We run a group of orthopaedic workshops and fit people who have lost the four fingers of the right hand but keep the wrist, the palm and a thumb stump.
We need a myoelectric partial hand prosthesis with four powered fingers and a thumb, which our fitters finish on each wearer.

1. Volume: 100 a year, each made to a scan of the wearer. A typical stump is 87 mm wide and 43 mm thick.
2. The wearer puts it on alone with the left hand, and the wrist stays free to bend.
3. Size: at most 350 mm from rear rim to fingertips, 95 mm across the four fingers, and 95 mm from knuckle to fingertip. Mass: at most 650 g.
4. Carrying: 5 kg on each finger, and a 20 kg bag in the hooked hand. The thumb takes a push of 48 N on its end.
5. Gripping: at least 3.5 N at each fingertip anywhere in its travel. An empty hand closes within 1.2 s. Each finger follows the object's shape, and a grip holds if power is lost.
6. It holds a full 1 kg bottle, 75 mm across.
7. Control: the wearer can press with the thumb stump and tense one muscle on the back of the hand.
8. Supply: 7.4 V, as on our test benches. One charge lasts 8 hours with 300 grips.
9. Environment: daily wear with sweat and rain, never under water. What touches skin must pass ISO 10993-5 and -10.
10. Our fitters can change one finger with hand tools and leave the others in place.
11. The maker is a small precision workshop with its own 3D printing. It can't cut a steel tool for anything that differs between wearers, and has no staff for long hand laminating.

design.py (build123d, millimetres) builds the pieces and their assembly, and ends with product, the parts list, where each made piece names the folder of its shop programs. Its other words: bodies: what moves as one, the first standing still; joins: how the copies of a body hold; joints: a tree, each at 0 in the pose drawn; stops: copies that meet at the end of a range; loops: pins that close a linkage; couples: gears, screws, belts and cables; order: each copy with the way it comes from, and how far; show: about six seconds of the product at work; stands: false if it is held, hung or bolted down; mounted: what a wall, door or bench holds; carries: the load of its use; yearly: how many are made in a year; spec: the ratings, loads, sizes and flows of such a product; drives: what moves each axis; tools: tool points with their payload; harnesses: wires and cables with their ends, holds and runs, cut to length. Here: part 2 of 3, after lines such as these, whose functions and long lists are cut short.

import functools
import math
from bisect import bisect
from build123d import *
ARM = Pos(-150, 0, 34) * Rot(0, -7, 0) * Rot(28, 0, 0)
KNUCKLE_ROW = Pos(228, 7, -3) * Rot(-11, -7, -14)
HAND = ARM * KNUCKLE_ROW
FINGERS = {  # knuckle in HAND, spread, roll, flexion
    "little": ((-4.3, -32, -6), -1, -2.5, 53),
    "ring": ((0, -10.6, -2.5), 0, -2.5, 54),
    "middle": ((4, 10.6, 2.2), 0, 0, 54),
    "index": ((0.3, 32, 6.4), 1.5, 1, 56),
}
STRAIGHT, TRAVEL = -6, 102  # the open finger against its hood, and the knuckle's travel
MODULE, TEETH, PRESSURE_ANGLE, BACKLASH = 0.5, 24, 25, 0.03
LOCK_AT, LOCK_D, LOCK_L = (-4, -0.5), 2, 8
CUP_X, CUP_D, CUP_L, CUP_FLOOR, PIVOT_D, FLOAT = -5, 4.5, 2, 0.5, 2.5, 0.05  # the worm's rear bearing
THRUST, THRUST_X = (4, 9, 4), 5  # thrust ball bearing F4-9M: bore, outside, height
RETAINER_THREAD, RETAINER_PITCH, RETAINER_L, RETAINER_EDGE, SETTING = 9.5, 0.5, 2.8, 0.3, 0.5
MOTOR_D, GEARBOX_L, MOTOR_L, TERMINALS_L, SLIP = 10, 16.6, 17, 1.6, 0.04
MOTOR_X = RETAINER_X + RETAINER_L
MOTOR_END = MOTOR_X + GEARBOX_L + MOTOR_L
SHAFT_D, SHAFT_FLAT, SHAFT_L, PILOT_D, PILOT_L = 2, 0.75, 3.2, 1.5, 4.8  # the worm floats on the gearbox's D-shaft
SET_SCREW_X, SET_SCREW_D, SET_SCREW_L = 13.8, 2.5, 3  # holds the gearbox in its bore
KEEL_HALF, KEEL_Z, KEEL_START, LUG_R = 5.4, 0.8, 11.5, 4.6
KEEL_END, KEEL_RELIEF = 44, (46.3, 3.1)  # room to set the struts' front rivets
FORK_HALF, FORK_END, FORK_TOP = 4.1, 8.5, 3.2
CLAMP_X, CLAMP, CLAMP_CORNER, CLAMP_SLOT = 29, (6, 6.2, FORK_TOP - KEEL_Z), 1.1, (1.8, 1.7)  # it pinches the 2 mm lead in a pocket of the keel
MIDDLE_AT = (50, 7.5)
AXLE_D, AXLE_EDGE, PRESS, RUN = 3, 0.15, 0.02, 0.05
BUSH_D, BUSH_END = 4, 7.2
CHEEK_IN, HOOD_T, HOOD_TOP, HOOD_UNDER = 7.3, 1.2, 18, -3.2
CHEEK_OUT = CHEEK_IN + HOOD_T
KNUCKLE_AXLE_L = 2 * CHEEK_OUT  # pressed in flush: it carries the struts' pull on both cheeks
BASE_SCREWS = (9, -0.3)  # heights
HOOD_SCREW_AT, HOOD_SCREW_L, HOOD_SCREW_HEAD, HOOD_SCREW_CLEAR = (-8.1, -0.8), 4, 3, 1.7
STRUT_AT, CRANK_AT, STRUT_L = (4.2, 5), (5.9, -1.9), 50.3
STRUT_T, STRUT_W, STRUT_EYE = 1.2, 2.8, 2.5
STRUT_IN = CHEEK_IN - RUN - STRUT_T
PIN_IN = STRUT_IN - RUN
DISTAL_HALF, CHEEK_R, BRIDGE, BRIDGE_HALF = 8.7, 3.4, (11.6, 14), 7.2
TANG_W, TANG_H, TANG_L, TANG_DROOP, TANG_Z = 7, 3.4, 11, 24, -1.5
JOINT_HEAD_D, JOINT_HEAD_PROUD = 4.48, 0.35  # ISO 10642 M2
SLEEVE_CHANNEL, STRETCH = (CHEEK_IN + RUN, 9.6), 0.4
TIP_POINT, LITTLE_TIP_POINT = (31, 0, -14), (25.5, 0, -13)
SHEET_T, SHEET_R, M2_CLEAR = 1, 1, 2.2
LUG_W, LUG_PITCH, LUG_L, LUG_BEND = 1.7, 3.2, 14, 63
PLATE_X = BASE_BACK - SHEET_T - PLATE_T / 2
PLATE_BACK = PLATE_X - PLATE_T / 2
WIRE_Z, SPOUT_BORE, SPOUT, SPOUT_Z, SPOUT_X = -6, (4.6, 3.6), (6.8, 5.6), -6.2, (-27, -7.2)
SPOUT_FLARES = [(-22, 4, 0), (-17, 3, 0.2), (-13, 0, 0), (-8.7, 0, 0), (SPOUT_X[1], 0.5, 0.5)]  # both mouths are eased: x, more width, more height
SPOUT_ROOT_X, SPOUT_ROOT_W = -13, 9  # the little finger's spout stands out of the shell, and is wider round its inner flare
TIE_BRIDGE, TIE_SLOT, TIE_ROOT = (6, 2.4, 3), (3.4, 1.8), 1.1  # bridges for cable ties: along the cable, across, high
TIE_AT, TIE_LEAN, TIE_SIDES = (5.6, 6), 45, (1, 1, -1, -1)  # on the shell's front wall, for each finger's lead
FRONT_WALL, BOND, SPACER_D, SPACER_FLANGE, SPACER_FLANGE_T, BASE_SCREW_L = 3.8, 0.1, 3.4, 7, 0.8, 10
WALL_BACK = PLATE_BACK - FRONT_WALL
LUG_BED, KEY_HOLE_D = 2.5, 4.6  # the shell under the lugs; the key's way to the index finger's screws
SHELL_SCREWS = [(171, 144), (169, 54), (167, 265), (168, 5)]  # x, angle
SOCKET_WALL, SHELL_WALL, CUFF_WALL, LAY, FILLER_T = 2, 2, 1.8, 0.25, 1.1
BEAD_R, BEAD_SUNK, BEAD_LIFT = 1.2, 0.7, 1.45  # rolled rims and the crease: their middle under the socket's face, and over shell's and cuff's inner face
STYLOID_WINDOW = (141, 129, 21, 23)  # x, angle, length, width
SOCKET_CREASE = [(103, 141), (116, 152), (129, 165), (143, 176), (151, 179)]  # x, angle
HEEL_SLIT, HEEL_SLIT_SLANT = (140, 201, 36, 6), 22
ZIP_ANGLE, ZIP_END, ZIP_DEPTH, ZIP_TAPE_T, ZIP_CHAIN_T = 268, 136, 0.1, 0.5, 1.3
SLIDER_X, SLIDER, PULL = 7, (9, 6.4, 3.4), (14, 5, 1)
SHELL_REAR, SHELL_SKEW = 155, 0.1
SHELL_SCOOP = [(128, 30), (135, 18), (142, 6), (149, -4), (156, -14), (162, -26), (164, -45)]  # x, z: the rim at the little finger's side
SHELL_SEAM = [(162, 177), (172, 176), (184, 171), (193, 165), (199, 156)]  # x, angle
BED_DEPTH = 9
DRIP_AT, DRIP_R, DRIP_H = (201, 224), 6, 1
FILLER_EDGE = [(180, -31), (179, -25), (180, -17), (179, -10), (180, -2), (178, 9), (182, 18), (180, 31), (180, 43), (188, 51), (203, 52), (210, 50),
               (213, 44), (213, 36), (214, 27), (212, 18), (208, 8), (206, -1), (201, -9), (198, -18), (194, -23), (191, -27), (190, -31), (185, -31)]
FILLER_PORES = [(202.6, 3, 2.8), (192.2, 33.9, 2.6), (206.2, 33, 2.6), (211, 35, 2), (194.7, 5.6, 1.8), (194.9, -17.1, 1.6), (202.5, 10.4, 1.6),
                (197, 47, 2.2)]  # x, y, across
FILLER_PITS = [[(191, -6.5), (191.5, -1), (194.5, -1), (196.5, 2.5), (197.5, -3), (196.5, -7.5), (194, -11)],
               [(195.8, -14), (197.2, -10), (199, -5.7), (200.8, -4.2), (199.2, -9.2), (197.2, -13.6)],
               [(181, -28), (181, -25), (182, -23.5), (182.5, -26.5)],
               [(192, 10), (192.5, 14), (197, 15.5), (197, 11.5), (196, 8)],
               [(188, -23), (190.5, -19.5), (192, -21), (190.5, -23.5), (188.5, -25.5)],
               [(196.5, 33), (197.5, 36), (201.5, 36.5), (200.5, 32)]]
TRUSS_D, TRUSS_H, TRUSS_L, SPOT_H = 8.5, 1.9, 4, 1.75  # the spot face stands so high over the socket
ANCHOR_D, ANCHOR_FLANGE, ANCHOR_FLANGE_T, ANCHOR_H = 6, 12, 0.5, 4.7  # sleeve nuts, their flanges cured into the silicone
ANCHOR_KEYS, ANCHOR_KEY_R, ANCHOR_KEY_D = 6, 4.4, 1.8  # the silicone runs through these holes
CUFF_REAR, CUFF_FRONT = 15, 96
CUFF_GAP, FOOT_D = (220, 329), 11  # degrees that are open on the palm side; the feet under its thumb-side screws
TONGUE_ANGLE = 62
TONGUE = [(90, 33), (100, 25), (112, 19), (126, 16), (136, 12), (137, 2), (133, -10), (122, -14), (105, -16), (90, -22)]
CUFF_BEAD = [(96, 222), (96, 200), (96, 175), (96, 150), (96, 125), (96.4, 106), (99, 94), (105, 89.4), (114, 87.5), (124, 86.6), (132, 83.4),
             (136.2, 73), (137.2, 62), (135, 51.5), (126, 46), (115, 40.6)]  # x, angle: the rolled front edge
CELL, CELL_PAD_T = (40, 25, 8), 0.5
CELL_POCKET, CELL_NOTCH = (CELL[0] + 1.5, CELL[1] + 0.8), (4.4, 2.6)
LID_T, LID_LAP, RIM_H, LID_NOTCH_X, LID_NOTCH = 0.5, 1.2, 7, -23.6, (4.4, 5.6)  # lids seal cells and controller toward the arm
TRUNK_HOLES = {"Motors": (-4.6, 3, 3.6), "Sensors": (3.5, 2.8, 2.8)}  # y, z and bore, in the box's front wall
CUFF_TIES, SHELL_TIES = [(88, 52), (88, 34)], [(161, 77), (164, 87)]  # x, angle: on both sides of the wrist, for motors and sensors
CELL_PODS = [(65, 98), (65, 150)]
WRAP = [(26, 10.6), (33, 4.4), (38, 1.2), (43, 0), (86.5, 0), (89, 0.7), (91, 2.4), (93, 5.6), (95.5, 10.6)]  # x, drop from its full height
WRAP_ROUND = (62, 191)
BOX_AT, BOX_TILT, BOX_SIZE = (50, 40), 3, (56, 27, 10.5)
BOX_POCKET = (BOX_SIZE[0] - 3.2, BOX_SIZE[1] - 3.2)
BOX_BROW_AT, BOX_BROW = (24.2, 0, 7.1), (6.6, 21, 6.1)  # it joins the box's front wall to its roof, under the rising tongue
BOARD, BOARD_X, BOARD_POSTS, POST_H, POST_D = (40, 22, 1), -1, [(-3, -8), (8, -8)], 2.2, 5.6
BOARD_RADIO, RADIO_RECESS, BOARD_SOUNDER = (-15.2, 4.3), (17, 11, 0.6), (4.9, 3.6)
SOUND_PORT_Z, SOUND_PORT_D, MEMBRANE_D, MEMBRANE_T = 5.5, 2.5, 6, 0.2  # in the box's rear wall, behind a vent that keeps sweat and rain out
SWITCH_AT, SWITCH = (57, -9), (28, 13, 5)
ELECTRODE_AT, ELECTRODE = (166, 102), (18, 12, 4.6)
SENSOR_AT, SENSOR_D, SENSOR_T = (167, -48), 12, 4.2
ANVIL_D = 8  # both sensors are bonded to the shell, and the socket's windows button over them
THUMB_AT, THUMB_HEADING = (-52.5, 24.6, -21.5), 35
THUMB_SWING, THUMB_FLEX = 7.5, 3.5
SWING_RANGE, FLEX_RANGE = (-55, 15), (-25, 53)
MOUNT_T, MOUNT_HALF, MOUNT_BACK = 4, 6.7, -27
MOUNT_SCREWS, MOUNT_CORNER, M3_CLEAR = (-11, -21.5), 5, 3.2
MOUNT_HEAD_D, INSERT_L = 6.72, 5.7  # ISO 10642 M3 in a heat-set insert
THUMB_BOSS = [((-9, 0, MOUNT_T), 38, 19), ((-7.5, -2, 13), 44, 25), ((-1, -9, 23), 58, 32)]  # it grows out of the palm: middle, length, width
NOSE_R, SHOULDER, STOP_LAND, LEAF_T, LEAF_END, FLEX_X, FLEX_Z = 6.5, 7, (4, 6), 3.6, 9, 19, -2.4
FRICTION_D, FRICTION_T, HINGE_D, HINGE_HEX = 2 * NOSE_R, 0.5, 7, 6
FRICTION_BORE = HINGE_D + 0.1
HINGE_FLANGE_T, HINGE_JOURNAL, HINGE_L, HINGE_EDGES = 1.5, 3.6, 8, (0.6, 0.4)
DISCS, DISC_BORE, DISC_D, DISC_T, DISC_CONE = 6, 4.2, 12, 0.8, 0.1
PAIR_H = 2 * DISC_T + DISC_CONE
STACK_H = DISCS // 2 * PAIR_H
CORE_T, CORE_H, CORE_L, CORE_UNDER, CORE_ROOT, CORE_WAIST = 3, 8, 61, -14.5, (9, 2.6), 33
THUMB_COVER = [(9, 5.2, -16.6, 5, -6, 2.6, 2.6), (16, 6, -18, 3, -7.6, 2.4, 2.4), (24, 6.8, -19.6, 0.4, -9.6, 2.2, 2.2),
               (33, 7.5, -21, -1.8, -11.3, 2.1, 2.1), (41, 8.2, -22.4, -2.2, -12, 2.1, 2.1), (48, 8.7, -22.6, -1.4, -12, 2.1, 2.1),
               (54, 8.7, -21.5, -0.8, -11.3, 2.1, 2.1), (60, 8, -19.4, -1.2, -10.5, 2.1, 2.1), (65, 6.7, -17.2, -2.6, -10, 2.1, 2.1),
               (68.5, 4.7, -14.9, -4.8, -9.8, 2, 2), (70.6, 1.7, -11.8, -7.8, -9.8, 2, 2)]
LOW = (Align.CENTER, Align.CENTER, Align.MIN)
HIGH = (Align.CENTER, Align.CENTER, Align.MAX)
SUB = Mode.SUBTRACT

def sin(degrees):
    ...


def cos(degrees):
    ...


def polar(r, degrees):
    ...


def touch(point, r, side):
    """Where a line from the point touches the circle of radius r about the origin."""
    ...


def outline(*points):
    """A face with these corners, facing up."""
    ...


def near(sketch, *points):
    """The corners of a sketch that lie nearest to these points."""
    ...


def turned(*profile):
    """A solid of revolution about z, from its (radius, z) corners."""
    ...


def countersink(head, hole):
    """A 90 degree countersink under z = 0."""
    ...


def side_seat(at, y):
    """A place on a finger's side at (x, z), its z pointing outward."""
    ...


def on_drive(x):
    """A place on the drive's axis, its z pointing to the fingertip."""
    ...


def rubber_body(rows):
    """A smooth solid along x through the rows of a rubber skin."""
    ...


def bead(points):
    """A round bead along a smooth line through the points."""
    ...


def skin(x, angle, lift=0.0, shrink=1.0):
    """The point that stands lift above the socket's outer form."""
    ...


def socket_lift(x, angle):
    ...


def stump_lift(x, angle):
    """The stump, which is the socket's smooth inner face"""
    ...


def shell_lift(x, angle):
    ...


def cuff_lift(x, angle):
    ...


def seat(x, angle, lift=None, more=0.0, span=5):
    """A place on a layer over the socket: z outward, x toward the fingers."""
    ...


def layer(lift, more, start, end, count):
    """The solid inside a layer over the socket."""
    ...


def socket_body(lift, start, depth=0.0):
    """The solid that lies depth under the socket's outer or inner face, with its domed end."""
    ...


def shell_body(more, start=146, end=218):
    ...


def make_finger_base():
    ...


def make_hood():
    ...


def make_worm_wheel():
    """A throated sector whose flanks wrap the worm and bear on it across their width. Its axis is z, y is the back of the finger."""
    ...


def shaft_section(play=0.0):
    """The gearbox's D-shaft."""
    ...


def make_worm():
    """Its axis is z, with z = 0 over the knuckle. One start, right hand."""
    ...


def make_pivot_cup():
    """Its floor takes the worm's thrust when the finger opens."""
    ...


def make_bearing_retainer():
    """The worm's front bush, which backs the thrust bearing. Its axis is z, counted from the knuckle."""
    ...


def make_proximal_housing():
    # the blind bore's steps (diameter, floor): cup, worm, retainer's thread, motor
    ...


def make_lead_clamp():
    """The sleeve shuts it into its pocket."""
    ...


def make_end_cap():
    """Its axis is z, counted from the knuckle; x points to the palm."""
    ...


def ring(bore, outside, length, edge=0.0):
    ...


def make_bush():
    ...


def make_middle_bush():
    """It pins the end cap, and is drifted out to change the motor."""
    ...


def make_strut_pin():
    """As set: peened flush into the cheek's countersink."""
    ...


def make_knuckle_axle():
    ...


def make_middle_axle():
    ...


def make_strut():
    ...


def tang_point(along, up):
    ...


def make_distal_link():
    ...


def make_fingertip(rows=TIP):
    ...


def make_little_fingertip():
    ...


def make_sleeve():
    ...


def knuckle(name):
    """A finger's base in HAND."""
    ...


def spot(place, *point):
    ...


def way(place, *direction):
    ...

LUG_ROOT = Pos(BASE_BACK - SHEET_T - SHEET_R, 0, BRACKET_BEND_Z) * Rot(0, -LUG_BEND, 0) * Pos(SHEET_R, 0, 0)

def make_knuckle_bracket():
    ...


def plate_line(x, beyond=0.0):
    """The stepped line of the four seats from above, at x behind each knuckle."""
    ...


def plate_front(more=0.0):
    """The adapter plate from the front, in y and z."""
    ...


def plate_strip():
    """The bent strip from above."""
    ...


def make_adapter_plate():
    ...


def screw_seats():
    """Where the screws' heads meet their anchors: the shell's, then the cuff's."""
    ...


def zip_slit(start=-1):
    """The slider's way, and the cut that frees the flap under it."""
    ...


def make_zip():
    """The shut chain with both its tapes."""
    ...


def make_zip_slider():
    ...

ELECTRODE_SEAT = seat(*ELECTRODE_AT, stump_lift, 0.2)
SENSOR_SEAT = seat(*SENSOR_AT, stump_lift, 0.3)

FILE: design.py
@functools.cache
def socket_wall():
    """The silicone with its slit, windows and sensor seats."""
    with BuildPart() as part:
        add(socket_body(socket_lift, 0))
        add(bead(skin(x, a, -BEAD_SUNK) for x, a in SOCKET_CREASE))
        add(bead(skin(BEAD_SUNK, a, socket_lift(0, a) - BEAD_SUNK) for a in range(ZIP_ANGLE + 4, ZIP_ANGLE + 357, 11)))
        add(socket_body(stump_lift, -2), mode=SUB)
        add(zip_slit(), mode=SUB)
        for height, flare in ((-9, -4), (3, 1.5)):
            with BuildSketch(Plane(seat(*STYLOID_WINDOW[:2])).offset(height)):
                Ellipse(STYLOID_WINDOW[2] / 2 + flare, STYLOID_WINDOW[3] / 2 + flare)
        loft(mode=SUB)
        with BuildSketch(Plane(seat(*HEEL_SLIT[:2]))):
            SlotOverall(*HEEL_SLIT[2:], rotation=-HEEL_SLIT_SLANT)
        extrude(amount=8, both=True, mode=SUB)
        with BuildSketch(Plane(ELECTRODE_SEAT)):
            RectangleRounded(ELECTRODE[0] - STRETCH, ELECTRODE[1] - STRETCH, 3)
        extrude(amount=7, both=True, mode=SUB)
        with Locations(SENSOR_SEAT):
            Cylinder((SENSOR_D - STRETCH) / 2, 12, mode=SUB)
    return part.part


def make_socket():
    with BuildPart() as part:
        add(socket_wall())
        add(make_zip(), mode=SUB)
        with Locations(*screw_seats()):
            add(anchor_blank(), mode=SUB)
    return part.part


def anchor_blank():
    with BuildPart() as part:
        Cylinder(ANCHOR_D / 2, ANCHOR_H, align=HIGH)
        with Locations((0, 0, -ANCHOR_H)):
            Cylinder(ANCHOR_FLANGE / 2, ANCHOR_FLANGE_T, align=LOW)
        with PolarLocations(ANCHOR_KEY_R, ANCHOR_KEYS):
            Hole(ANCHOR_KEY_D / 2)
    return part.part


def make_anchor():
    with BuildPart() as part:
        add(anchor_blank())
        Hole(2)  # M4
    return part.part


def make_wall_spacer():
    with BuildPart() as part:
        Cylinder(SPACER_D / 2, FRONT_WALL, align=LOW)
        Cylinder(SPACER_FLANGE / 2, SPACER_FLANGE_T, align=HIGH)
        Hole(M2_CLEAR / 2)
    return part.part


def screw_hole():
    """Clearance for the anchor under a spot face."""
    return turned((0, -4), (ANCHOR_D / 2 + 0.2, -4), (ANCHOR_D / 2 + 0.2, 0), (TRUSS_D / 2 + 0.25, 0), (TRUSS_D / 2 + 0.25, 3), (0, 3))


THUMB_FOOT = KNUCKLE_ROW * Pos(*THUMB_AT) * Rot(0, 0, THUMB_HEADING)
SPACER_SEATS = [KNUCKLE_ROW * knuckle(name) * Pos(WALL_BACK, 0, z) * Rot(0, 90, 0) for name in FINGERS for z in BASE_SCREWS]
WALL_BRIDGES = [KNUCKLE_ROW * knuckle(name) * Pos(WALL_BACK, s * TIE_AT[0], TIE_AT[1]) * Rot(-s * TIE_LEAN, -90, 0) for name, s in zip(FINGERS, TIE_SIDES)]
SHELL_BRIDGES = [seat(*at, shell_lift) * Rot(180, 0, 0) for at in SHELL_TIES]
CUFF_BRIDGES = [seat(*at, cuff_lift) * Rot(180, 0, 0) for at in CUFF_TIES]


def tie_bridge():
    """It stands on z = 0, and the cable lies on it along x."""
    with BuildPart() as part:
        with Locations((0, 0, -TIE_ROOT)):
            Box(*TIE_BRIDGE[:2], TIE_BRIDGE[2] + TIE_ROOT, align=LOW)
            Box(TIE_SLOT[0], TIE_BRIDGE[1], TIE_SLOT[1] + TIE_ROOT, align=LOW, mode=SUB)
    return part.part


def lug_grooves(floor, play):
    """The room over each bracket's lugs, from floor above their underside."""
    width = 2 * (LUG_PITCH + play) + LUG_W
    groove = Solid.make_box(10, width, LUG_L + 3 + play, Plane((floor, -width / 2, -3)))
    return [KNUCKLE_ROW * knuckle(name) * LUG_ROOT * groove for name in FINGERS]


def spout_plane(name, x, z):
    return Plane(KNUCKLE_ROW * knuckle(name) * Pos(x, 0, z) * Plane.YZ.location)


def make_hand_shell():
    ahead = [(40, 80), (40, -80)]
    with BuildPart() as room:
        add(shell_body(0, 144, 216))
        extrude(KNUCKLE_ROW * outline(*plate_line(WALL_BACK, 30), *ahead), 50, both=True, mode=SUB)
        add(lug_grooves(-LUG_BED, 1.8), mode=SUB)
    seam = [seat(*at, shell_lift, SHELL_WALL - 0.2) for at in SHELL_SEAM]
    with BuildPart() as part:
        add(shell_body(SHELL_WALL))
        add(Solid.make_loft([Wire.make_circle(1, Plane(place * Rot(0, 90, 0))) for place in seam]))
        with Locations(seat(*DRIP_AT, shell_lift, SHELL_WALL) * Pos(0, 0, DRIP_H)):
            Sphere(DRIP_R, arc_size1=35, align=HIGH)
        # the resin bed of the adapter plate
        bed = extrude(KNUCKLE_ROW * (Plane.YZ * plate_front(-0.2)), 40, both=True, mode=Mode.PRIVATE)
        add(bed & extrude(KNUCKLE_ROW * outline(*plate_line(PLATE_BACK - BED_DEPTH, 30), *ahead), 50, both=True, mode=Mode.PRIVATE))
        extrude(KNUCKLE_ROW * (plate_strip() + outline(*plate_line(PLATE_X, 30), (50, 80), (50, -80))), 50, both=True, mode=SUB)
        for middle, length, width in THUMB_BOSS:
            with BuildSketch(Plane(THUMB_FOOT * Pos(*middle))):
                SlotOverall(length, width)
        loft()
        for name in FINGERS:
            with BuildSketch(spout_plane(name, SPOUT_X[1], SPOUT_Z)):
                RectangleRounded(*SPOUT, 1.7)
            extrude(amount=SPOUT_X[0] - SPOUT_X[1])
        with BuildSketch(spout_plane("little", SPOUT_ROOT_X, SPOUT_Z)):
            RectangleRounded(SPOUT_ROOT_W, SPOUT[1], 1.7)
        extrude(amount=SPOUT_X[0] - SPOUT_ROOT_X)
        add(room.part, mode=SUB)
        for place, height in ((ELECTRODE_SEAT, ELECTRODE[2]), (SENSOR_SEAT, SENSOR_T)):
            add(Solid.make_cylinder(ANVIL_D / 2, 10, Plane(place).offset(height + BOND)) & shell_body(SHELL_WALL / 2))
        extrude(outline((120, -80), *[(SHELL_REAR + SHELL_SKEW * y, y) for y in (-80, 80)], (120, 80)), 60, both=True, mode=SUB)
        add(bead(skin(SHELL_REAR + 0.3, a, shell_lift(SHELL_REAR, a) + BEAD_LIFT) for a in range(-10, 191, 10)))
        with BuildSketch(Plane.XZ):
            with BuildLine():
                Spline(*SHELL_SCOOP)
                Polyline(SHELL_SCOOP[-1], (100, SHELL_SCOOP[-1][1]), (100, SHELL_SCOOP[0][1]), SHELL_SCOOP[0])
            make_face()
        extrude(amount=80, dir=(-0.35, 1, 0), both=True, mode=SUB)
        with Locations(THUMB_FOOT * Pos(0, 0, MOUNT_T)):
            Cylinder(DISC_D / 2 + 0.4, STACK_H + 2.6, align=LOW, mode=SUB)  # over the swing hinge's springs and screw
            with Locations(*[(x, 0) for x in MOUNT_SCREWS]):
                Cylinder(2, INSERT_L + 1, align=LOW, mode=SUB)  # M3 heat-set inserts
        with Locations(*[place * Pos(0, 0, BOND) for place in SPACER_SEATS]):
            Cylinder(SPACER_D / 2 + BOND, FRONT_WALL, align=LOW, mode=SUB)
            Cylinder(SPACER_FLANGE / 2 + 0.3, 7, align=HIGH, mode=SUB)
        with Locations(*SPACER_SEATS[-2:]):
            Cylinder(KEY_HOLE_D / 2, 70, align=HIGH, mode=SUB)
        for name in FINGERS:
            for x, wider, higher in SPOUT_FLARES:
                with BuildSketch(spout_plane(name, x, WIRE_Z)):
                    RectangleRounded(SPOUT_BORE[0] + wider, SPOUT_BORE[1] + higher, 0.8 + wider / 5)
            loft(ruled=True, mode=SUB)
        with Locations(*WALL_BRIDGES, *SHELL_BRIDGES):
            add(tie_bridge())
        add(lug_grooves(-BOND, 0.2), mode=SUB)
        with Locations(*screw_seats()[:len(SHELL_SCREWS)]):
            add(screw_hole(), mode=SUB)
    return part.part


def make_filler():
    with BuildPart() as part:
        with BuildSketch(Plane.XY.offset(4)):
            with BuildLine():
                Spline(*FILLER_EDGE, periodic=True)
            make_face()
            for pit in FILLER_PITS:
                with BuildLine():
                    Spline(*pit, periodic=True)
                make_face(mode=SUB)
            for x, y, across in FILLER_PORES:
                with Locations((x, y)):
                    Circle(across / 2, mode=SUB)
        extrude(amount=40, dir=(0, 0, 1))
        add(shell_body(SHELL_WALL + FILLER_T), mode=Mode.INTERSECT)
        add(shell_body(SHELL_WALL + 0.15).cut(*lug_grooves(SHEET_T + BOND, 0.05)), mode=SUB)
    return part.part


def pod(length, width, height, flare, edge=1.5):
    """A rounded box over the cuff whose sides flare down into it."""
    with BuildPart() as part:
        with BuildSketch(Plane.XY.offset(-7)):
            RectangleRounded(length + 2 * flare[0], width + 2 * flare[1], 4)
        with BuildSketch(Plane.XY.offset(height)):
            RectangleRounded(length, width, 2.5)
        loft(ruled=True)
        fillet(part.edges().group_by(Axis.Z)[-1], edge)
    return part.part


CELL_LIDS, BOX_LID = [seat(*at, more=0.7) for at in CELL_PODS], seat(*BOX_AT, more=0.3)
CELL_SEATS = [place * Pos(0, 0, LID_T + CELL_PAD_T) for place in CELL_LIDS]
BOX_SEAT = seat(*BOX_AT) * Rot(0, BOX_TILT, 0)
BOX_ROOF = BOX_SIZE[2] - CUFF_WALL
BOARD_SEAT = BOX_SEAT * Pos(BOARD_X, 0, BOX_ROOF - POST_H) * Rot(180, 0, 0)
SOUND_PORT = BOX_SEAT * Pos(-BOX_POCKET[0] / 2, 0, SOUND_PORT_Z) * Rot(0, 90, 0)
SWITCH_SEAT = seat(*SWITCH_AT, more=1.2)


def cell_wrap(height):
    """The faceted wrap over both cells, which runs out into the cuff at both ends."""
    def section(x, height, half):
        corners = []
        for place in CELL_SEATS:
            for s in (1, -1):
                p, along = spot(place, 0, s * half, height), way(place, 1, 0, 0)
                corners.append(p + along * ((x - p.X) / along.X))
        corners = [skin(x, WRAP_ROUND[0], -1), *corners, skin(x, WRAP_ROUND[1], -1)]
        with BuildSketch(Plane.YZ.offset(x)) as sketch:
            add(outline(*[(p.Y, p.Z) for p in corners]))
            fillet(near(sketch, *[(p.Y, p.Z) for p in corners[1:-1]]), 3)
        return sketch.sketch

    return loft([section(x, height - drop, CELL[1] / 2 + 1.4 - 0.45 * drop) for x, drop in WRAP], ruled=True, mode=Mode.PRIVATE)


def lid_outline(pocket, play=0.0):
    with BuildSketch() as sketch:
        RectangleRounded(*[side + 2 * (LID_LAP + play) for side in pocket], 1 + LID_LAP + play)
    return sketch.sketch


def trunk_hole(name):
    return BOX_LID * Pos((BOX_POCKET[0] + LID_LAP) / 2, *TRUNK_HOLES[name][:2])


def make_cell_lid():
    with BuildPart() as part:
        extrude(lid_outline(CELL_POCKET), LID_T)
    return part.part


def make_box_lid():
    """The leads of cells and switch are potted in its two notches."""
    with BuildPart() as part:
        with BuildSketch():
            add(lid_outline(BOX_POCKET))
            with Locations(*[(LID_NOTCH_X, s * (BOX_POCKET[1] / 2 + LID_LAP)) for s in (-1, 1)]):
                SlotOverall(2 * LID_NOTCH[1], LID_NOTCH[0], rotation=90, mode=SUB)
        extrude(amount=LID_T)
    return part.part


def make_cuff():
    """A half shell on the back of the forearm: the unzipped silicone gapes through its open side."""
    cell_top = CELL[2] + CELL_PAD_T
    with BuildPart() as wrist:
        with Locations((CUFF_FRONT + 40, 0, 0)):
            Box(80, 140, 140)
        with BuildSketch(Plane(Rot(TONGUE_ANGLE - 90, 0, 0))):
            with BuildLine():
                Spline(*TONGUE)
                Line(TONGUE[-1], TONGUE[0])
            make_face()
        extrude(amount=60, dir=(0, *polar(1, TONGUE_ANGLE)), mode=SUB)
    with BuildPart() as part:
        add(layer(cuff_lift, CUFF_WALL, CUFF_REAR, 150, 22))
        add(cell_wrap(cell_top + 1.4))
        with Locations(BOX_SEAT):
            add(pod(*BOX_SIZE, (2, 2)))
        with Locations(SWITCH_SEAT):
            add(pod(SWITCH[0] + 7, SWITCH[1] + 7, SWITCH[2], (3, 3), 1))
        add(layer(cuff_lift, 0, CUFF_REAR - 2, 152, 22), mode=SUB)
        add(wrist.part, mode=SUB)
        add(bead(skin(x, a, cuff_lift(x, a) + BEAD_LIFT) for x, a in CUFF_BEAD))
        extrude(Plane.YZ * outline((0, 0), polar(90, CUFF_GAP[0]), polar(90, CUFF_GAP[1])), 120, mode=SUB)
        # each pocket's walls come down to a flat rim for its lid
        for place, pocket in [*[(p, CELL_POCKET) for p in CELL_LIDS], (BOX_LID, BOX_POCKET)]:
            rim = Plane(place).offset(LID_T + BOND)
            extrude(rim * lid_outline(pocket), RIM_H)
            extrude(rim * lid_outline(pocket, 0.2), -4, mode=SUB)
        with Locations(BOX_SEAT * Pos(*BOX_BROW_AT)):
            Box(*BOX_BROW)
        with Locations(*[place * Pos(-CELL_POCKET[0] / 2, 0, 0) for place in CELL_LIDS]):
            Box(4, *CELL_NOTCH, align=LOW, mode=SUB)
        for name, (_, _, bore) in TRUNK_HOLES.items():
            with Locations(trunk_hole(name) * Rot(0, 90, 0)):
                Cylinder(bore / 2, 3, mode=SUB)
        for place, length, width, top in [*[(p, *CELL_POCKET, cell_top) for p in CELL_SEATS],
                                          (BOX_SEAT, *BOX_POCKET, BOX_ROOF), (SWITCH_SEAT, SWITCH[0] + 0.4, SWITCH[1] + 0.4, 8)]:
            with BuildSketch(Plane(place).offset(top)):
                RectangleRounded(length, width, 1)
            extrude(amount=-top - 3, mode=SUB)
        with Locations(*[BOARD_SEAT * Pos(*at) for at in BOARD_POSTS]):
            Cylinder(POST_D / 2, POST_H + 0.5, align=HIGH)
            Cylinder(1.5, 3.1, align=HIGH, mode=SUB)  # M2 heat-set inserts
        with Locations(BOARD_SEAT * Pos(0, BOARD[1] / 2 + 0.2)):
            Box(BOARD[0] - 6, 2, POST_H + 0.5, align=HIGH)  # ledge under the board's free edge
        with Locations(BOARD_SEAT * Pos(*BOARD_RADIO, 0.5 - POST_H)):
            Box(*RADIO_RECESS[:2], RADIO_RECESS[2] + 0.5, align=HIGH, mode=SUB)
        with Locations(SOUND_PORT):
            Cylinder(SOUND_PORT_D / 2, 8, mode=SUB)
        with Locations(*CUFF_BRIDGES):
            add(tie_bridge())
        with Locations(*screw_seats()[-2:]):
            Cylinder(FOOT_D / 2, SPOT_H - LAY, align=HIGH)
        mid_wall = layer(cuff_lift, CUFF_WALL / 2, CUFF_REAR, 150, 22)
        for place in screw_seats()[-2:]:  # both feet rise into the wall where it lifts off the socket
            add(Solid.make_cylinder(FOOT_D / 2, CUFF_WALL, Plane(place)) & mid_wall)
        with Locations(*screw_seats()[len(SHELL_SCREWS):]):
            add(screw_hole(), mode=SUB)
    return part.part


def make_cell_pad():
    with BuildPart() as part:
        with BuildSketch():
            RectangleRounded(*[side - 0.3 for side in CELL_POCKET], 1)
        extrude(amount=CELL_PAD_T)
    return part.part


def make_controller():
    with BuildPart() as part:
        with BuildSketch():
            RectangleRounded(*BOARD[:2], 1)
            with Locations(*BOARD_POSTS):
                Circle(M2_CLEAR / 2, mode=SUB)
        extrude(amount=BOARD[2])
    return part.part


# ---------------------------------------------------------------- thumb
def eye(limits, *tail):
    """A friction hinge's leaf: a round nose toward x, two lands that meet the swivel's shoulder at the limits, and the corners of its tail."""
    low, high = ([(SHOULDER * cos(a) - s * y * sin(a), SHOULDER * sin(a) + s * y * cos(a)) for y in STOP_LAND] for s, a in zip((-1, 1), limits))
    with BuildSketch() as sketch:
        add(outline(*low[::-1], touch(low[0], NOSE_R, 1), touch(high[0], NOSE_R, -1), *high, *tail))
        Circle(NOSE_R)
    return sketch.sketch


def hexagon(across):
    return [polar(across / 2 / cos(30), a) for a in range(0, 360, 60)]


def mount_outline():
    corners = [(MOUNT_BACK, MOUNT_HALF), (MOUNT_BACK, -MOUNT_HALF)]
    with BuildSketch() as sketch:
        add(eye(SWING_RANGE, *corners))
        fillet(near(sketch, *corners), MOUNT_CORNER)
    return sketch.sketch


def mount_screw_seats():
    return [Pos(x, 0, 0) * Rot(180, 0, 0) for x in MOUNT_SCREWS]


def make_thumb_bracket():
    with BuildPart() as part:
        extrude(mount_outline() - outline(*hexagon(HINGE_HEX)), MOUNT_T)
        with Locations(*mount_screw_seats()):
            Hole(M3_CLEAR / 2)
            add(countersink(MOUNT_HEAD_D, M3_CLEAR), mode=SUB)
    return part.part


FLEX_FACE = CORE_T / 2 + FRICTION_T


def swivel_plan():
    """The swivel from above: the flat leaf, the block between the shoulders and the upright leaf."""
    front = FLEX_X - SHOULDER
    with BuildSketch() as sketch:
        Circle(NOSE_R)
        add(outline(touch((SHOULDER, -MOUNT_HALF), NOSE_R, -1), (SHOULDER, -MOUNT_HALF), (front, -MOUNT_HALF), (front, FLEX_FACE),
                    (FLEX_X + NOSE_R + 1, FLEX_FACE), (FLEX_X + NOSE_R + 1, MOUNT_HALF), (SHOULDER, MOUNT_HALF), touch((SHOULDER, MOUNT_HALF), NOSE_R, 1)))
    return sketch.sketch


def swivel_side(rough=False):
    """The swivel from the side; rough leaves the cutter's radius at the upper shoulder too."""
    with BuildSketch() as sketch:
        add(outline((-NOSE_R - 1, 0), (SHOULDER, 0), (SHOULDER, FLEX_Z + NOSE_R), (FLEX_X, FLEX_Z + NOSE_R), (FLEX_X, FLEX_Z - NOSE_R),
                    (LEAF_END, FLEX_Z - NOSE_R), (LEAF_END, -LEAF_T), (-NOSE_R - 1, -LEAF_T)))
        fillet(near(sketch, (LEAF_END, -LEAF_T), *[(SHOULDER, 0)] * rough), 2.2)
        with Locations((FLEX_X, FLEX_Z)):
            Circle(NOSE_R)
    return sketch.sketch


def make_thumb_swivel():
    with BuildPart() as part:
        extrude(swivel_plan(), 10, both=True)
        extrude(Plane.XZ * swivel_side(), 10, both=True, mode=Mode.INTERSECT)
        Hole(HINGE_D / 2)
        extrude(side_seat((FLEX_X, FLEX_Z), 1) * outline(*hexagon(HINGE_HEX)), 10, mode=SUB)
    return part.part


def core_outline():
    """The eye, a wedge that drops to the bent thumb's end, and its round tip."""
    tip = (CORE_L - CORE_H / 2, CORE_UNDER + CORE_H / 2)
    blade = [(CORE_ROOT[0], CORE_UNDER), (tip[0], CORE_UNDER), (tip[0], CORE_UNDER + CORE_H), (CORE_WAIST, CORE_UNDER + CORE_H), CORE_ROOT]
    with BuildSketch() as sketch:
        add(Rot(0, 0, 180) * eye(FLEX_RANGE, *[(-x, -y) for x, y in blade]))
        with Locations(tip):
            Circle(CORE_H / 2)
    return sketch.sketch


def make_thumb_core():
    """Flat, with the hinge along z and y toward the fingers' pads."""
    with BuildPart() as part:
        extrude(core_outline(), CORE_T / 2, both=True)
        Hole(HINGE_D / 2)
    return part.part


def make_thumb_cover():
    with BuildPart() as part:
        add(rubber_body(THUMB_COVER))
        extrude(Plane.XZ * core_outline(), CORE_T / 2, both=True, mode=SUB)
    return part.part


def make_friction_washer():
    return ring(FRICTION_BORE, FRICTION_D, FRICTION_T)

def make_hinge_post():
    """Its flange lies under z = 0, and is the hinge's second friction face."""
    with BuildPart() as part:
        Cylinder(FRICTION_D / 2, HINGE_FLANGE_T, align=HIGH)
        chamfer(part.edges().sort_by(Axis.Z)[0], HINGE_EDGES[0])
        Cylinder((HINGE_D - RUN) / 2, HINGE_L, align=LOW)
        chamfer(part.edges().sort_by(Axis.Z)[-1], HINGE_EDGES[1])
        with BuildSketch(Plane.XY.offset(HINGE_JOURNAL)):
            Circle(HINGE_D)
            add(outline(*hexagon(HINGE_HEX - SLIP)), mode=SUB)
        extrude(amount=HINGE_L, mode=SUB)
        Hole(2)  # M4
    return part.part


# ---------------------------------------------------------------- bought pieces
def screw(d, length, head, key):
    """A hexagon socket screw from the (radius, z) corners of its head."""
    top = head[-1][1]
    with BuildPart() as part:
        add(turned((0, -length), (0.38 * d, -length), (d / 2, 0.12 * d - length), *head, (0, top)))
        with BuildSketch(Plane.XY.offset(top)):
            RegularPolygon(key / 2, 6, major_radius=False)
        extrude(amount=-0.6 * key, mode=SUB)
    return part.part


def countersunk_screw(d, length, head, key):
    return screw(d, length, [(d / 2, (d - head) / 2), (head / 2, 0)], key)


def cap_screw(length):
    return screw(2, length, [(1, 0), (1.9, 0), (1.9, 1.8), (1.75, 2)], 1.5)


def thrust_washers():
    """The thrust bearing's shaft washer with the caged balls, and its housing washer."""
    bore, outside, height = THRUST
    return ring(bore, outside - 0.2, height - 1, 0.1), Pos(0, 0, height - 1) * ring(bore + 0.2, outside, 1, 0.1)


def disc_stack():
    """The discs' places over the leaf: nested in pairs, every second pair turned over."""
    pairs = [Pos(0, 0, (k + k % 2) * PAIR_H) * Rot(180 * (k % 2), 0, 0) for k in range(DISCS // 2)]
    return [pair * Pos(0, 0, z) for k, pair in enumerate(pairs) for z in (0, DISC_T)[::(-1) ** k]]


def make_gearmotor():
    """Its axis is z, counted from the knuckle; x points to the palm."""
    r, seam = (MOTOR_D - SLIP) / 2, MOTOR_X + GEARBOX_L
    with BuildPart() as part:
        add(turned((0, MOTOR_X + 3), (SHAFT_D / 2 + 0.02, MOTOR_X + 3), (SHAFT_D / 2 + 0.02, MOTOR_X), (r, MOTOR_X), (r, seam - 0.2), (r - 0.2, seam),
                   (r, seam + 0.2), (r, MOTOR_END), (0, MOTOR_END)))
        with Locations((-1, 0, MOTOR_END)):
            Box(2, 3, TERMINALS_L, align=LOW)  # terminal block
    return part.part


def make_gearmotor_shaft():
    with BuildPart() as part:
        with Locations((0, 0, MOTOR_X)):
            Cylinder(SHAFT_D / 2, 3, align=LOW)
        extrude(Plane.XY.offset(MOTOR_X) * shaft_section(), -SHAFT_L)
    return part.part


def block(size, corner, edge):
    with BuildPart() as part:
        with BuildSketch():
            RectangleRounded(*size[:2], corner)
        extrude(amount=size[2])
        fillet(part.edges().group_by(Axis.Z)[-1], edge)
    return part.part


def make_electrode():
    with BuildPart() as part:
        add(block(ELECTRODE, 3, 0.8))
        with GridLocations(5.5, 1, 3, 1):
            Box(3, 8, 0.5, align=HIGH)  # skin contacts
    return part.part


def make_switch_module():
    with BuildPart() as part:
        add(block(SWITCH, 1, 0.2))
        with Locations((0, 0, SWITCH[2])):
            add(block((SWITCH[0] + 3, SWITCH[1] + 3, 1), 2.5, 0.5))
        with Locations((7, 0, SWITCH[2] + 1)):
            Cylinder(4, 0.8, align=LOW)  # on and off
        with Locations(*[(x, 0, SWITCH[2] + 1) for x in (-10, -6.5, -3)]):
            Cylinder(1.2, 0.4, align=HIGH, mode=SUB)  # magnetic charging contacts
    return part.part


# ---------------------------------------------------------------- places of the copies
def linkage(flexion):
    """The middle joint's angle, and the struts' angle against the base."""
    x, z = STRUT_AT
    pin = (x * cos(flexion) - z * sin(flexion), x * sin(flexion) + z * cos(flexion))
    dx, dz = MIDDLE_AT[0] - pin[0], MIDDLE_AT[1] - pin[1]
    span, crank = math.hypot(dx, dz), math.hypot(*CRANK_AT)
    turn = math.degrees(math.acos((STRUT_L ** 2 - span ** 2 - crank ** 2) / (2 * span * crank)) - math.atan2(dz, dx))
    strut = math.degrees(math.atan2(crank * sin(turn) - dz, dx + crank * cos(turn)))
    return turn + math.degrees(math.atan2(CRANK_AT[1], CRANK_AT[0])), flexion + strut


SIDES = (-1, 1)
FLEXIONS = [finger[3] for finger in FINGERS.values()]
BASES = [HAND * knuckle(name) for name in FINGERS]
LINKS = [base * Rot(0, a, 0) for base, a in zip(BASES, FLEXIONS)]
DRIVES = [link * on_drive(0) for link in LINKS]
WORMS = [drive * Rot(0, 0, TEETH * a) for drive, a in zip(DRIVES, FLEXIONS)]
DISTALS = [link * Pos(MIDDLE_AT[0], 0, MIDDLE_AT[1]) * Rot(0, linkage(a)[0], 0) for link, a in zip(LINKS, FLEXIONS)]
STRUTS = [base * Pos(STRUT_AT[0], s * (STRUT_IN + STRUT_T / 2) + STRUT_T / 2, STRUT_AT[1]) * Rot(0, linkage(a)[1], 0) * Rot(90, 0, 0)
          for base, a in zip(BASES, FLEXIONS) for s in SIDES]
MOUNT = ARM * THUMB_FOOT
SWIVEL = MOUNT * Pos(0, 0, -FRICTION_T) * Rot(0, 0, THUMB_SWING)
THUMB = SWIVEL * Pos(FLEX_X, 0, FLEX_Z) * Rot(0, THUMB_FLEX, 0)
# each friction hinge: the fixed leaf's face, and the thickness of the leaf that is squeezed on it; the fixed leaf's back
HINGES = [(MOUNT * Rot(180, 0, 0), LEAF_T), (SWIVEL * Pos(FLEX_X, FLEX_FACE, FLEX_Z) * Rot(90, 0, 0), CORE_T)]
SPRING_SEATS = [MOUNT * Pos(0, 0, MOUNT_T), SWIVEL * side_seat((FLEX_X, FLEX_Z), MOUNT_HALF)]
CONTROLLER = ARM * BOARD_SEAT

if __name__ == "__main__":
    base, hood, wheel, worm, housing = make_finger_base(), make_hood(), make_worm_wheel(), make_worm(), make_proximal_housing()
    cap, cup, retainer, bush, middle_bush = make_end_cap(), make_pivot_cup(), make_bearing_retainer(), make_bush(), make_middle_bush()
    pin, axle, spacer, lid = make_strut_pin(), make_middle_axle(), make_wall_spacer(), make_cell_lid()
    strut, distal, tip, sleeve, bracket = make_strut(), make_distal_link(), make_fingertip(), make_sleeve(), make_knuckle_bracket()
    anchor, pad, washer, motor, shaft = make_anchor(), make_cell_pad(), make_friction_washer(), make_gearmotor(), make_gearmotor_shaft()
    shaft_washer, housing_washer = thrust_washers()
    lead_clamp, post = make_lead_clamp(), make_hinge_post()
    knuckle_axle, lock_pin = make_knuckle_axle(), ring(0, LOCK_D, LOCK_L, 0.2)
    hood_screw, joint_screw = countersunk_screw(1.6, HOOD_SCREW_L, HOOD_SCREW_HEAD, 0.9), countersunk_screw(2, 5, JOINT_HEAD_D, 1.3)
    mount_screw, set_screw = countersunk_screw(3, 10, MOUNT_HEAD_D, 2), screw(SET_SCREW_D, SET_SCREW_L, [(SET_SCREW_D / 2, 0)], 1.3)
    base_screw = cap_screw(BASE_SCREW_L)
    truss_screw = screw(4, TRUSS_L, [(2, 0), (TRUSS_D / 2, 0), (TRUSS_D / 2, 0.8), (3.4, 1.5), (2, TRUSS_H)], 2)
    hinge_screw = screw(4, 12, [(2, 0), (3.8, 0), (3.8, 0.33), (3.45, 0.88), (1.55, 2.2)], 2.5)
    disc = turned((DISC_BORE / 2, DISC_CONE), (DISC_D / 2, 0), (DISC_D / 2, DISC_T), (DISC_BORE / 2, DISC_T + DISC_CONE))
    small_insert, large_insert = (turned((d / 2, 0), (d / 2 + 0.5, 0), (d / 2 + 0.5, -length), (d / 2, -length)) for d, length in ((2, 3), (3, INSERT_L)))
    cell = block(CELL, 1.5, 1)
    assembly = Compound(children=[
        ARM * make_socket(),  # Socket-1
        ARM * make_zip(),  # Zip-1
        ARM * make_zip_slider(),  # Zip slider-1
        ARM * make_hand_shell(),  # Hand shell-1
        ARM * make_filler(),  # Filler-1
        ARM * make_cuff(),  # Cuff-1
        *[ARM * p * anchor for p in screw_seats()],  # Anchor
        *[ARM * p * truss_screw for p in screw_seats()],  # Shell screw
        ARM * ELECTRODE_SEAT * make_electrode(),  # Electrode-1
        ARM * SENSOR_SEAT * ring(0, SENSOR_D, SENSOR_T, 0.2),  # Pressure sensor-1
        *[ARM * p * cell for p in CELL_SEATS],  # Cell
        *[ARM * p * Pos(0, 0, z) * pad for z in (CELL[2], -CELL_PAD_T) for p in CELL_SEATS],  # Cell pad
        *[ARM * p * lid for p in CELL_LIDS],  # Cell lid
        ARM * BOX_LID * make_box_lid(),  # Box lid-1
        ARM * SOUND_PORT * ring(0, MEMBRANE_D, MEMBRANE_T),  # Sound membrane-1
        ARM * SWITCH_SEAT * make_switch_module(),  # Switch module-1
        CONTROLLER * make_controller(),  # Controller-1
        *[CONTROLLER * Pos(*at) * small_insert for at in BOARD_POSTS],  # Board insert
        *[CONTROLLER * Pos(*at, BOARD[2]) * cap_screw(3) for at in BOARD_POSTS],  # Board screw
        HAND * make_adapter_plate(),  # Adapter plate-1
        *[p * bracket for p in BASES],  # Knuckle bracket
        *[p * base for p in BASES],  # Finger base
        *[ARM * p * spacer for p in SPACER_SEATS],  # Wall spacer
        *[ARM * p * Pos(0, 0, -SPACER_FLANGE_T) * Rot(180, 0, 0) * base_screw for p in SPACER_SEATS[::2]],  # Upper base screw
        *[ARM * p * Pos(0, 0, -SPACER_FLANGE_T) * Rot(180, 0, 0) * base_screw for p in SPACER_SEATS[1::2]],  # Lower base screw
        *[p * hood for p in BASES],  # Hood
        *[p * side_seat(HOOD_SCREW_AT, s * CHEEK_OUT) * hood_screw for p in BASES for s in SIDES],  # Hood screw
        *[p * Rot(90, 0, 0) * wheel for p in BASES],  # Worm wheel
        *[p * side_seat(LOCK_AT, LOCK_L / 2) * Pos(0, 0, -LOCK_L) * lock_pin for p in BASES],  # Wheel dowel
        *[p * side_seat((0, 0), KNUCKLE_AXLE_L / 2) * Pos(0, 0, -KNUCKLE_AXLE_L) * knuckle_axle for p in BASES],  # Knuckle axle
        *[p * housing for p in LINKS],  # Proximal housing
        *[p * side_seat((0, 0), s * FORK_HALF) * bush for p in LINKS for s in SIDES],  # Bush
        *[p * side_seat(MIDDLE_AT, BUSH_END) * Pos(0, 0, -2 * BUSH_END) * middle_bush for p in LINKS],  # Middle bush
        *[p * Pos(CLAMP_X, 0, KEEL_Z) * lead_clamp for p in LINKS],  # Lead clamp
        *[p * sleeve for p in LINKS],  # Sleeve
        *[p * motor for p in DRIVES],  # Gearmotor
        *[p * shaft for p in WORMS],  # Gearmotor shaft
        *[p * worm for p in WORMS],  # Worm
        *[p * Pos((MOTOR_D - SLIP) / 2 + SET_SCREW_L, 0, SET_SCREW_X) * Rot(0, 90, 0) * set_screw for p in DRIVES],  # Set screw
        *[p * Pos(0, 0, CUP_X) * cup for p in DRIVES],  # Pivot cup
        *[p * Pos(0, 0, THRUST_X) * shaft_washer for p in WORMS],  # Thrust bearing shaft washer
        *[p * Pos(0, 0, THRUST_X) * housing_washer for p in DRIVES],  # Thrust bearing housing washer
        *[p * retainer for p in DRIVES],  # Bearing retainer
        *[p * cap for p in DRIVES],  # End cap
        *[p * strut for p in STRUTS],  # Strut
        *[p * side_seat(at, s * PIN_IN) * Pos(0, 0, -PIN_IN) * pin for pair in zip(BASES, DISTALS) for p, at in zip(pair, (STRUT_AT, CRANK_AT)) for s in SIDES],  # Strut pin
        *[p * distal for p in DISTALS],  # Distal link
        *[p * side_seat((0, 0), CHEEK_IN) * Pos(0, 0, -2 * CHEEK_IN) * axle for p in DISTALS],  # Middle axle
        *[p * side_seat((0, 0), s * (DISTAL_HALF + JOINT_HEAD_PROUD)) * joint_screw for p in DISTALS for s in SIDES],  # Joint screw
        DISTALS[0] * make_little_fingertip(),  # Little fingertip-1
        *[p * tip for p in DISTALS[1:]],  # Fingertip
        MOUNT * make_thumb_bracket(),  # Thumb bracket-1
        *[MOUNT * p * Pos(0, 0, -MOUNT_T) * large_insert for p in mount_screw_seats()],  # Thumb insert
        *[MOUNT * p * mount_screw for p in mount_screw_seats()],  # Bracket screw
        SWIVEL * make_thumb_swivel(),  # Thumb swivel-1
        *[p * Pos(0, 0, z) * washer for p, leaf in HINGES for z in (0, FRICTION_T + leaf)],  # Friction washer
        *[p * Pos(0, 0, 2 * FRICTION_T + leaf) * Rot(180, 0, 0) * post for p, leaf in HINGES],  # Hinge post
        *[p * place * disc for p in SPRING_SEATS for place in disc_stack()],  # Disc spring
        *[p * Pos(0, 0, STACK_H) * hinge_screw for p in SPRING_SEATS],  # Hinge screw
        THUMB * Rot(90, 0, 0) * make_thumb_core(),  # Thumb core-1
        THUMB * make_thumb_cover(),  # Thumb cover-1
    ])


# ---------------------------------------------------------------- the product
def copies(k, *pieces, each=1):
    """The copies of these pieces on finger k."""
    return [f"{piece}-{each * k + i + 1}" for piece in pieces for i in range(each)]


def put(names, place=None, direction=None, travel=20):
    step = {"put": [names] if isinstance(names, str) else names}
    return step | {"from": way(place, *direction), "travel": travel} if place else step


def hinge(name, on, moves, place, axis, **more):
    return {"name": name, "type": "hinge", "on": on, "moves": moves, "at": place.position, "axis": way(place, *axis), **more}


def made(folder, material, finish, **more):
    return {"folder": folder, "material": material, "finish": finish, **more}


def bought(name, material, finish, grams, **more):
    return {"bought": name, "material": material, "finish": finish, "grams": grams, **more}


def thread(d, start, end, male=False):
    return {"male": male, "d": d, "pitch": {1.6: 0.35, 2: 0.4, 2.5: 0.45, 4: 0.7, RETAINER_THREAD: RETAINER_PITCH}[d], "from": start, "to": end}


def grip(*angles):
    """Knuckle angles from the straight finger, little finger first, as joint values."""
    return {f"{name} knuckle": STRAIGHT + a - drawn for name, a, drawn in zip(FINGERS, angles, FLEXIONS)}


bodies = {"hand": ["Socket-1"], "thumb": ["Thumb core-1", "Thumb cover-1"],
          "thumb swivel": ["Thumb swivel-1", "Hinge post-2", "Hinge screw-2", *copies(1, "Friction washer", each=2), *copies(1, "Disc spring", each=DISCS)]}
joins, joints, stops, loops, couples, drives, tools, finger_steps = [], [], [], [], [], [], [], []
FINGER_LOAD, THUMB_LOAD = 49, 48
loads = [{"on": "Thumb core-1", "newtons": THUMB_LOAD, "way": way(THUMB, 0, 0, -1), "at": spot(THUMB, CORE_L - CORE_H / 2, 0, CORE_UNDER + CORE_H)}]
TANG_END = tang_point(TANG_L, -TANG_H / 2)
loads.append({"on": "Distal link-4", "newtons": FINGER_LOAD, "way": way(DISTALS[3], 0, 0, 1), "at": spot(DISTALS[3], TANG_END[0], 0, TANG_END[1])})
for k, name in enumerate(FINGERS):
    n, on_base, on_link, on_distal = k + 1, BASES[k], LINKS[k], DISTALS[k]
    bushes, pins, struts = copies(k, "Bush", each=2), copies(k, "Strut pin", each=4), copies(k, "Strut", each=2)
    fingertip = f"Fingertip-{k}" if k else "Little fingertip-1"
    hood_screws, joint_screws = copies(k, "Hood screw", each=2), copies(k, "Joint screw", each=2)
    thrust = copies(k, "Thrust bearing shaft washer", "Thrust bearing housing washer")
    bodies[f"{name} proximal"] = bushes + thrust[1:] + copies(k, "Proximal housing", "Sleeve", "Gearmotor", "Set screw", "Pivot cup", "Bearing retainer",
                                                              "End cap", "Middle bush", "Lead clamp")
    bodies[f"{name} worm"] = copies(k, "Worm", "Gearmotor shaft") + thrust[:1]
    bodies[f"{name} distal"] = copies(k, "Distal link", "Middle axle") + [fingertip] + joint_screws + pins[2:]
    opened = STRAIGHT - FLEXIONS[k]
    joints += [hinge(f"{name} knuckle", "hand", f"{name} proximal", on_base, (0, 1, 0), range=[opened, opened + TRAVEL]),
               hinge(f"{name} middle joint", f"{name} proximal", f"{name} distal", on_distal, (0, 1, 0)),
               hinge(f"{name} worm", f"{name} proximal", f"{name} worm", DRIVES[k], (0, 0, 1))]
    for i, side in enumerate(("outer", "inner")):
        bodies[f"{name} {side} strut"] = [struts[i]]
        on_strut = STRUTS[2 * k + i] * Pos(0, 0, STRUT_T / 2)
        joints.append(hinge(f"{name} {side} strut", "hand", f"{name} {side} strut", on_strut, (0, 0, -1)))
        loops.append({"between": [f"{name} {side} strut", f"{name} distal"], "at": spot(on_strut, STRUT_L, 0, 0), "axis": way(on_strut, 0, 0, -1)})
    couples.append({"follows": f"{name} worm", "drive": f"{name} knuckle", "ratio": TEETH, "between": copies(k, "Worm", "Worm wheel")})
    # 0.054 N m at the gearbox x 24 x 0.385 at the greased worm and its bearings is 0.49 N m, and 0.79 at the drivers' current limit.
    # 470 rpm / 24 is 117 degrees a second without load. The worm, at 4.8 degrees of lead, holds without current.
    drives.append({"joint": f"{name} knuckle", "by": copies(k, "Gearmotor", "Gearmotor shaft"), "rated": 0.49, "peak": 0.79, "speed": 117})
    tools.append({"on": fingertip, "at": spot(on_distal, *(TIP_POINT if k else LITTLE_TIP_POINT)), "payload_kg": 0.5})
    # The captive wheel dowel (m6) gets its interference from its tolerance, and is drawn at size
    joins += [[*copies(k, a, b), "press"] for a, b in (
        ("Wheel dowel", "Finger base"), ("Wheel dowel", "Worm wheel"), ("Knuckle axle", "Finger base"), ("Sleeve", "Proximal housing"),
        ("Pivot cup", "Proximal housing"), ("Middle bush", "Proximal housing"), ("Middle bush", "End cap"))]
    joins += [[b, f"Proximal housing-{n}", "press"] for b in bushes]
    joins += [[p, f"Hood-{n}", "stake"] for p in pins[:2]] + [[p, f"Distal link-{n}", "stake"] for p in pins[2:]]
    joins += [[f"Knuckle bracket-{n}", "Adapter plate-1", "weld"], [fingertip, f"Distal link-{n}", "glue"]]
    joins += [[f"Knuckle bracket-{n}", bed, "glue"] for bed in ("Hand shell-1", "Filler-1")]  # the lugs are bedded in epoxy
    # thread locker
    joins += [[s, f"Middle axle-{n}", "glue"] for s in joint_screws] + [[s, f"Proximal housing-{n}", "glue"] for s in copies(k, "Set screw", "Bearing retainer")]
    joins += [[s, f"Finger base-{n}", "glue"] for s in hood_screws + copies(k, "Upper base screw", "Lower base screw")]
    # With no encoder, the rise in current ends each stroke: open on the base's wall, closed on its step.
    stops += [{"joint": f"{name} knuckle", "at": at, "between": copies(k, "Proximal housing", "Finger base")} for at in (opened, opened + TRAVEL)]
    loads.append({"on": f"Proximal housing-{n}", "newtons": FINGER_LOAD, "way": way(on_link, 0, 0, 1), "at": spot(on_link, KEEL_END, 0, KEEL_Z)})  # in the crook

    def from_both_sides(pair):
        return [put(one, on_base, (0, s, 0), 10) for one, s in zip(pair, SIDES)]

    def from_inside(pair):
        return [{"put": [one], "path": [way(on_link, 0, -3 * s, 0), way(on_link, 0, 0, -2), way(on_link, 15, 0, 0)]} for one, s in zip(pair, SIDES)]

    def down_the_bore(*pieces):
        return [put(piece, on_link, (1, 0, 0), 62) for piece in pieces]

    finger_steps += [
        {"group": f"{name} link", "steps": [
            put(f"Proximal housing-{n}"), *from_both_sides(bushes),
            *down_the_bore(f"Pivot cup-{n}", f"Worm-{n}", thrust, f"Bearing retainer-{n}", copies(k, "Gearmotor", "Gearmotor shaft")),
            put(f"Set screw-{n}", on_link, (0, 0, -1), 8), put(f"Lead clamp-{n}", on_link, (0, 0, -1), 8), put(f"Sleeve-{n}", on_link, (1, 0, 0), 45)]},
        {"group": f"{name} hood", "steps": [
            put(f"Hood-{n}"), put(struts, on_link, (1, 0, 0)), *from_inside(pins[:2])]},
        {"group": f"{name} finger", "steps": [
            put(f"Finger base-{n}"), put(f"Worm wheel-{n}", on_base, (1, 0, 0), 12), put(f"Wheel dowel-{n}", on_base, (0, 1, 0), 14),
            put(f"@{name} link", on_link, (0, 0, 1), 25), put(f"@{name} hood", STRUTS[2 * k], (-1, 0, 0), 65), put(f"Knuckle axle-{n}", on_base, (0, 1, 0)),
            *from_both_sides(hood_screws), put(f"End cap-{n}", on_link, (1, 0, 0), 15), put(f"Middle bush-{n}", on_base, (0, 1, 0)),
            put(f"Middle axle-{n}", on_base, (0, 1, 0)), put(f"Distal link-{n}", on_distal, (1, 0, 0)), *from_both_sides(joint_screws), *from_inside(pins[2:]),
            put(fingertip, on_distal, (cos(TANG_DROOP), 0, -sin(TANG_DROOP)), 22)]}]

OPEN = grip(0, 0, 0, 0)
joints += [hinge("thumb swing", "hand", "thumb swivel", SWIVEL, (0, 0, 1), range=[a - THUMB_SWING for a in SWING_RANGE], after=OPEN,
                 holds_by=["Friction washer-1", "Thumb swivel-1"]),
           hinge("thumb flexion", "thumb swivel", "thumb", THUMB, (0, 1, 0), range=[a - THUMB_FLEX for a in FLEX_RANGE],
                 holds_by=["Friction washer-3", "Thumb core-1"])]
ANCHORS = [ARM * place for place in screw_seats()]
joins += [[sensor, *to] for sensor in ("Electrode-1", "Pressure sensor-1") for to in (("Socket-1", "press"), ("Hand shell-1", "glue"))]
CURED_IN = ["Zip-1", *copies(0, "Anchor", each=len(ANCHORS))]  # primed, and laid in the socket's mould
joins += [["Socket-1", insert, "overmould"] for insert in CURED_IN]
joins += [[spacer, "Hand shell-1", "glue"] for spacer in copies(0, "Wall spacer", each=len(SPACER_SEATS))]
joins += [[lid, "Cuff-1", "glue"] for lid in ("Cell lid-1", "Cell lid-2", "Box lid-1")]  # sealant all round and over the cells' leads; it is cut for service
joins += [[a, b, "glue"] for a, b in (
    ("Adapter plate-1", "Hand shell-1"), ("Filler-1", "Hand shell-1"), ("Cell-1", "Cell pad-1"), ("Cell-2", "Cell pad-2"), ("Cell pad-1", "Cuff-1"),
    ("Cell pad-2", "Cuff-1"), ("Cell pad-3", "Cell-1"), ("Cell pad-4", "Cell-2"), ("Switch module-1", "Cuff-1"), ("Thumb cover-1", "Thumb core-1"),
    ("Sound membrane-1", "Cuff-1"))]
# thread locker
joins += [[*copies(i, "Hinge screw", "Hinge post"), "glue"] for i in range(len(HINGES))]
joins += [[f"Shell screw-{i + 1}", f"Anchor-{i + 1}", "glue"] for i in range(len(ANCHORS))]
# The knurled inserts are melted in
joins += [[f"{insert}-{i}", host, "press"] for insert, host in (("Board insert", "Cuff-1"), ("Thumb insert", "Hand shell-1")) for i in (1, 2)]


def in_pocket(piece, place):
    return {"put": [piece], "path": [way(ARM * place, 0, 0, -25), way(ARM, -100, 0, 0)]}


def friction_hinge(i, leaf):
    """Washer, leaf, washer and post from one side, springs and screw from the other."""
    inner, outer = copies(i, "Friction washer", each=2)
    return [*[put(piece, HINGES[i][0], (0, 0, 1)) for piece in (inner, leaf, outer, f"Hinge post-{i + 1}")],
            *[put(piece, SPRING_SEATS[i], (0, 0, 1)) for piece in (*copies(i, "Disc spring", each=DISCS), f"Hinge screw-{i + 1}")]]


order = [
    *finger_steps,
    {"group": "thumb", "steps": [
        put("Thumb bracket-1"), *friction_hinge(0, "Thumb swivel-1"), *friction_hinge(1, "Thumb core-1"),
        put("Thumb cover-1", THUMB, (1, 0, 0), 60)]},
    {"group": "frame", "steps": [put("Adapter plate-1"), *[put(f"Knuckle bracket-{k + 1}", place, (1, 0, 0)) for k, place in enumerate(BASES)]]},
    {"group": "hand", "steps": [
        put("Hand shell-1"), put(["Thumb insert-1", "Thumb insert-2"], MOUNT, (0, 0, -1), 8),
        *[{"put": [f"Wall spacer-{i + 1}"], "path": [way(ARM * place, 0, 0, -6), spot(ARM, 180, 8, 0) - spot(ARM * place, 0, 0, -6), way(ARM, -50, 0, 0)]}
          for i, place in enumerate(SPACER_SEATS)],
        put("@frame", HAND, (1, 0, 0), 30), put("Filler-1", ARM, (0.45, 0, 0.9), 40),
        *[step for k, (name, place) in enumerate(zip(FINGERS, BASES))
          for step in (put(f"@{name} finger", place, (1, 0, 0), 70), put(copies(k, "Upper base screw", "Lower base screw"), place, (-1, 0, 0), 80))],
        put("@thumb", MOUNT, (0, 0, -1), 30), put(["Bracket screw-1", "Bracket screw-2"], MOUNT, (0, 0, -1), 12),
        in_pocket("Electrode-1", ELECTRODE_SEAT), in_pocket("Pressure sensor-1", SENSOR_SEAT)]},
    {"group": "cuff", "steps": [
        put("Cuff-1"), put(["Board insert-1", "Board insert-2"], CONTROLLER, (0, 0, 1), 80), put("Switch module-1", ARM * SWITCH_SEAT, (0, 0, 1)),
        *[in_pocket(piece, place) for i, place in enumerate(CELL_SEATS) for piece in (f"Cell pad-{i + 1}", f"Cell-{i + 1}")],
        {"put": ["Sound membrane-1"], "path": [way(ARM * BOX_SEAT, 5, 0, 0), way(ARM * BOX_SEAT, 0, 0, -25), way(ARM, -100, 0, 0)]},
        in_pocket("Controller-1", BOX_SEAT), put(["Board screw-1", "Board screw-2"], CONTROLLER, (0, 0, 1), 80),
        *[in_pocket(piece, place) for i, place in enumerate(CELL_LIDS) for piece in (f"Cell pad-{i + 3}", f"Cell lid-{i + 1}")],
        in_pocket("Box lid-1", BOX_LID)]},
    {"group": "socket", "steps": [put(CURED_IN), put("Socket-1") | {"in_place": "poured"}, put("Zip slider-1", ARM * seat(SLIDER_X, ZIP_ANGLE), (-1, 0, 0), 25)]},
    put("@hand"), put("@cuff", ARM, (0, 0, 1), 60),  # their harnesses are joined while the shell is empty
    put("@socket", ARM, (-1, 0, 0), 210),  # it is folded in, until its anchors spring into their holes
    *[put(f"Shell screw-{i + 1}", place, (0, 0, 1), 12) for i, place in enumerate(ANCHORS)],
]


# ---------------------------------------------------------------- wiring
# Rails: BAT, 7.4 V from the two cells in series, 2.2 A with all fingers pulling, goes through J3, the 3 A fuse and the switch (J4) and becomes VM;
#        the switch is the stop, and cuts the drives. +3V3, 35 mA from regulator U4, feeds processor, radio, sounder and both sensors.
# Motors: little and ring finger on driver U2, middle and index finger on U3, 0.55 A each and 0.83 A at most, by J1 and the harness "Motors".
# Sensors: the electrode opens and the pressure sensor closes the hand, on analogue inputs of U1, by J2 and the harness "Sensors".
# Both are potted in the box's wall and cross the wrist unbroken, sleeved and tied on either side. Their plugs lie deep in the shell, which the socket shuts.
def end(copy, by, place, at, out, row, **more):
    return {"on": copy, "by": by, "at": spot(place, *at), "out": way(place, *out), "row": way(place, *row), **more}


def inline(mate, place, side, poles=2):
    """One half of a wire-to-wire plug pair."""
    return {"by": f"PicoBlade {poles}", "mates": mate, "at": place.position, "out": way(place, side, 0, 0), "row": way(place, 0, 1, 0)}


def slack_loop(x, angle, side):
    """One loose turn under the cuff's tongue, which pays out the 20 mm that the bending wrist takes."""
    return led(*[(x + 9 * sin(a), angle + side * 17 * (1 - cos(a)), 6.5 - a / 80) for a in range(0, 361, 40)])
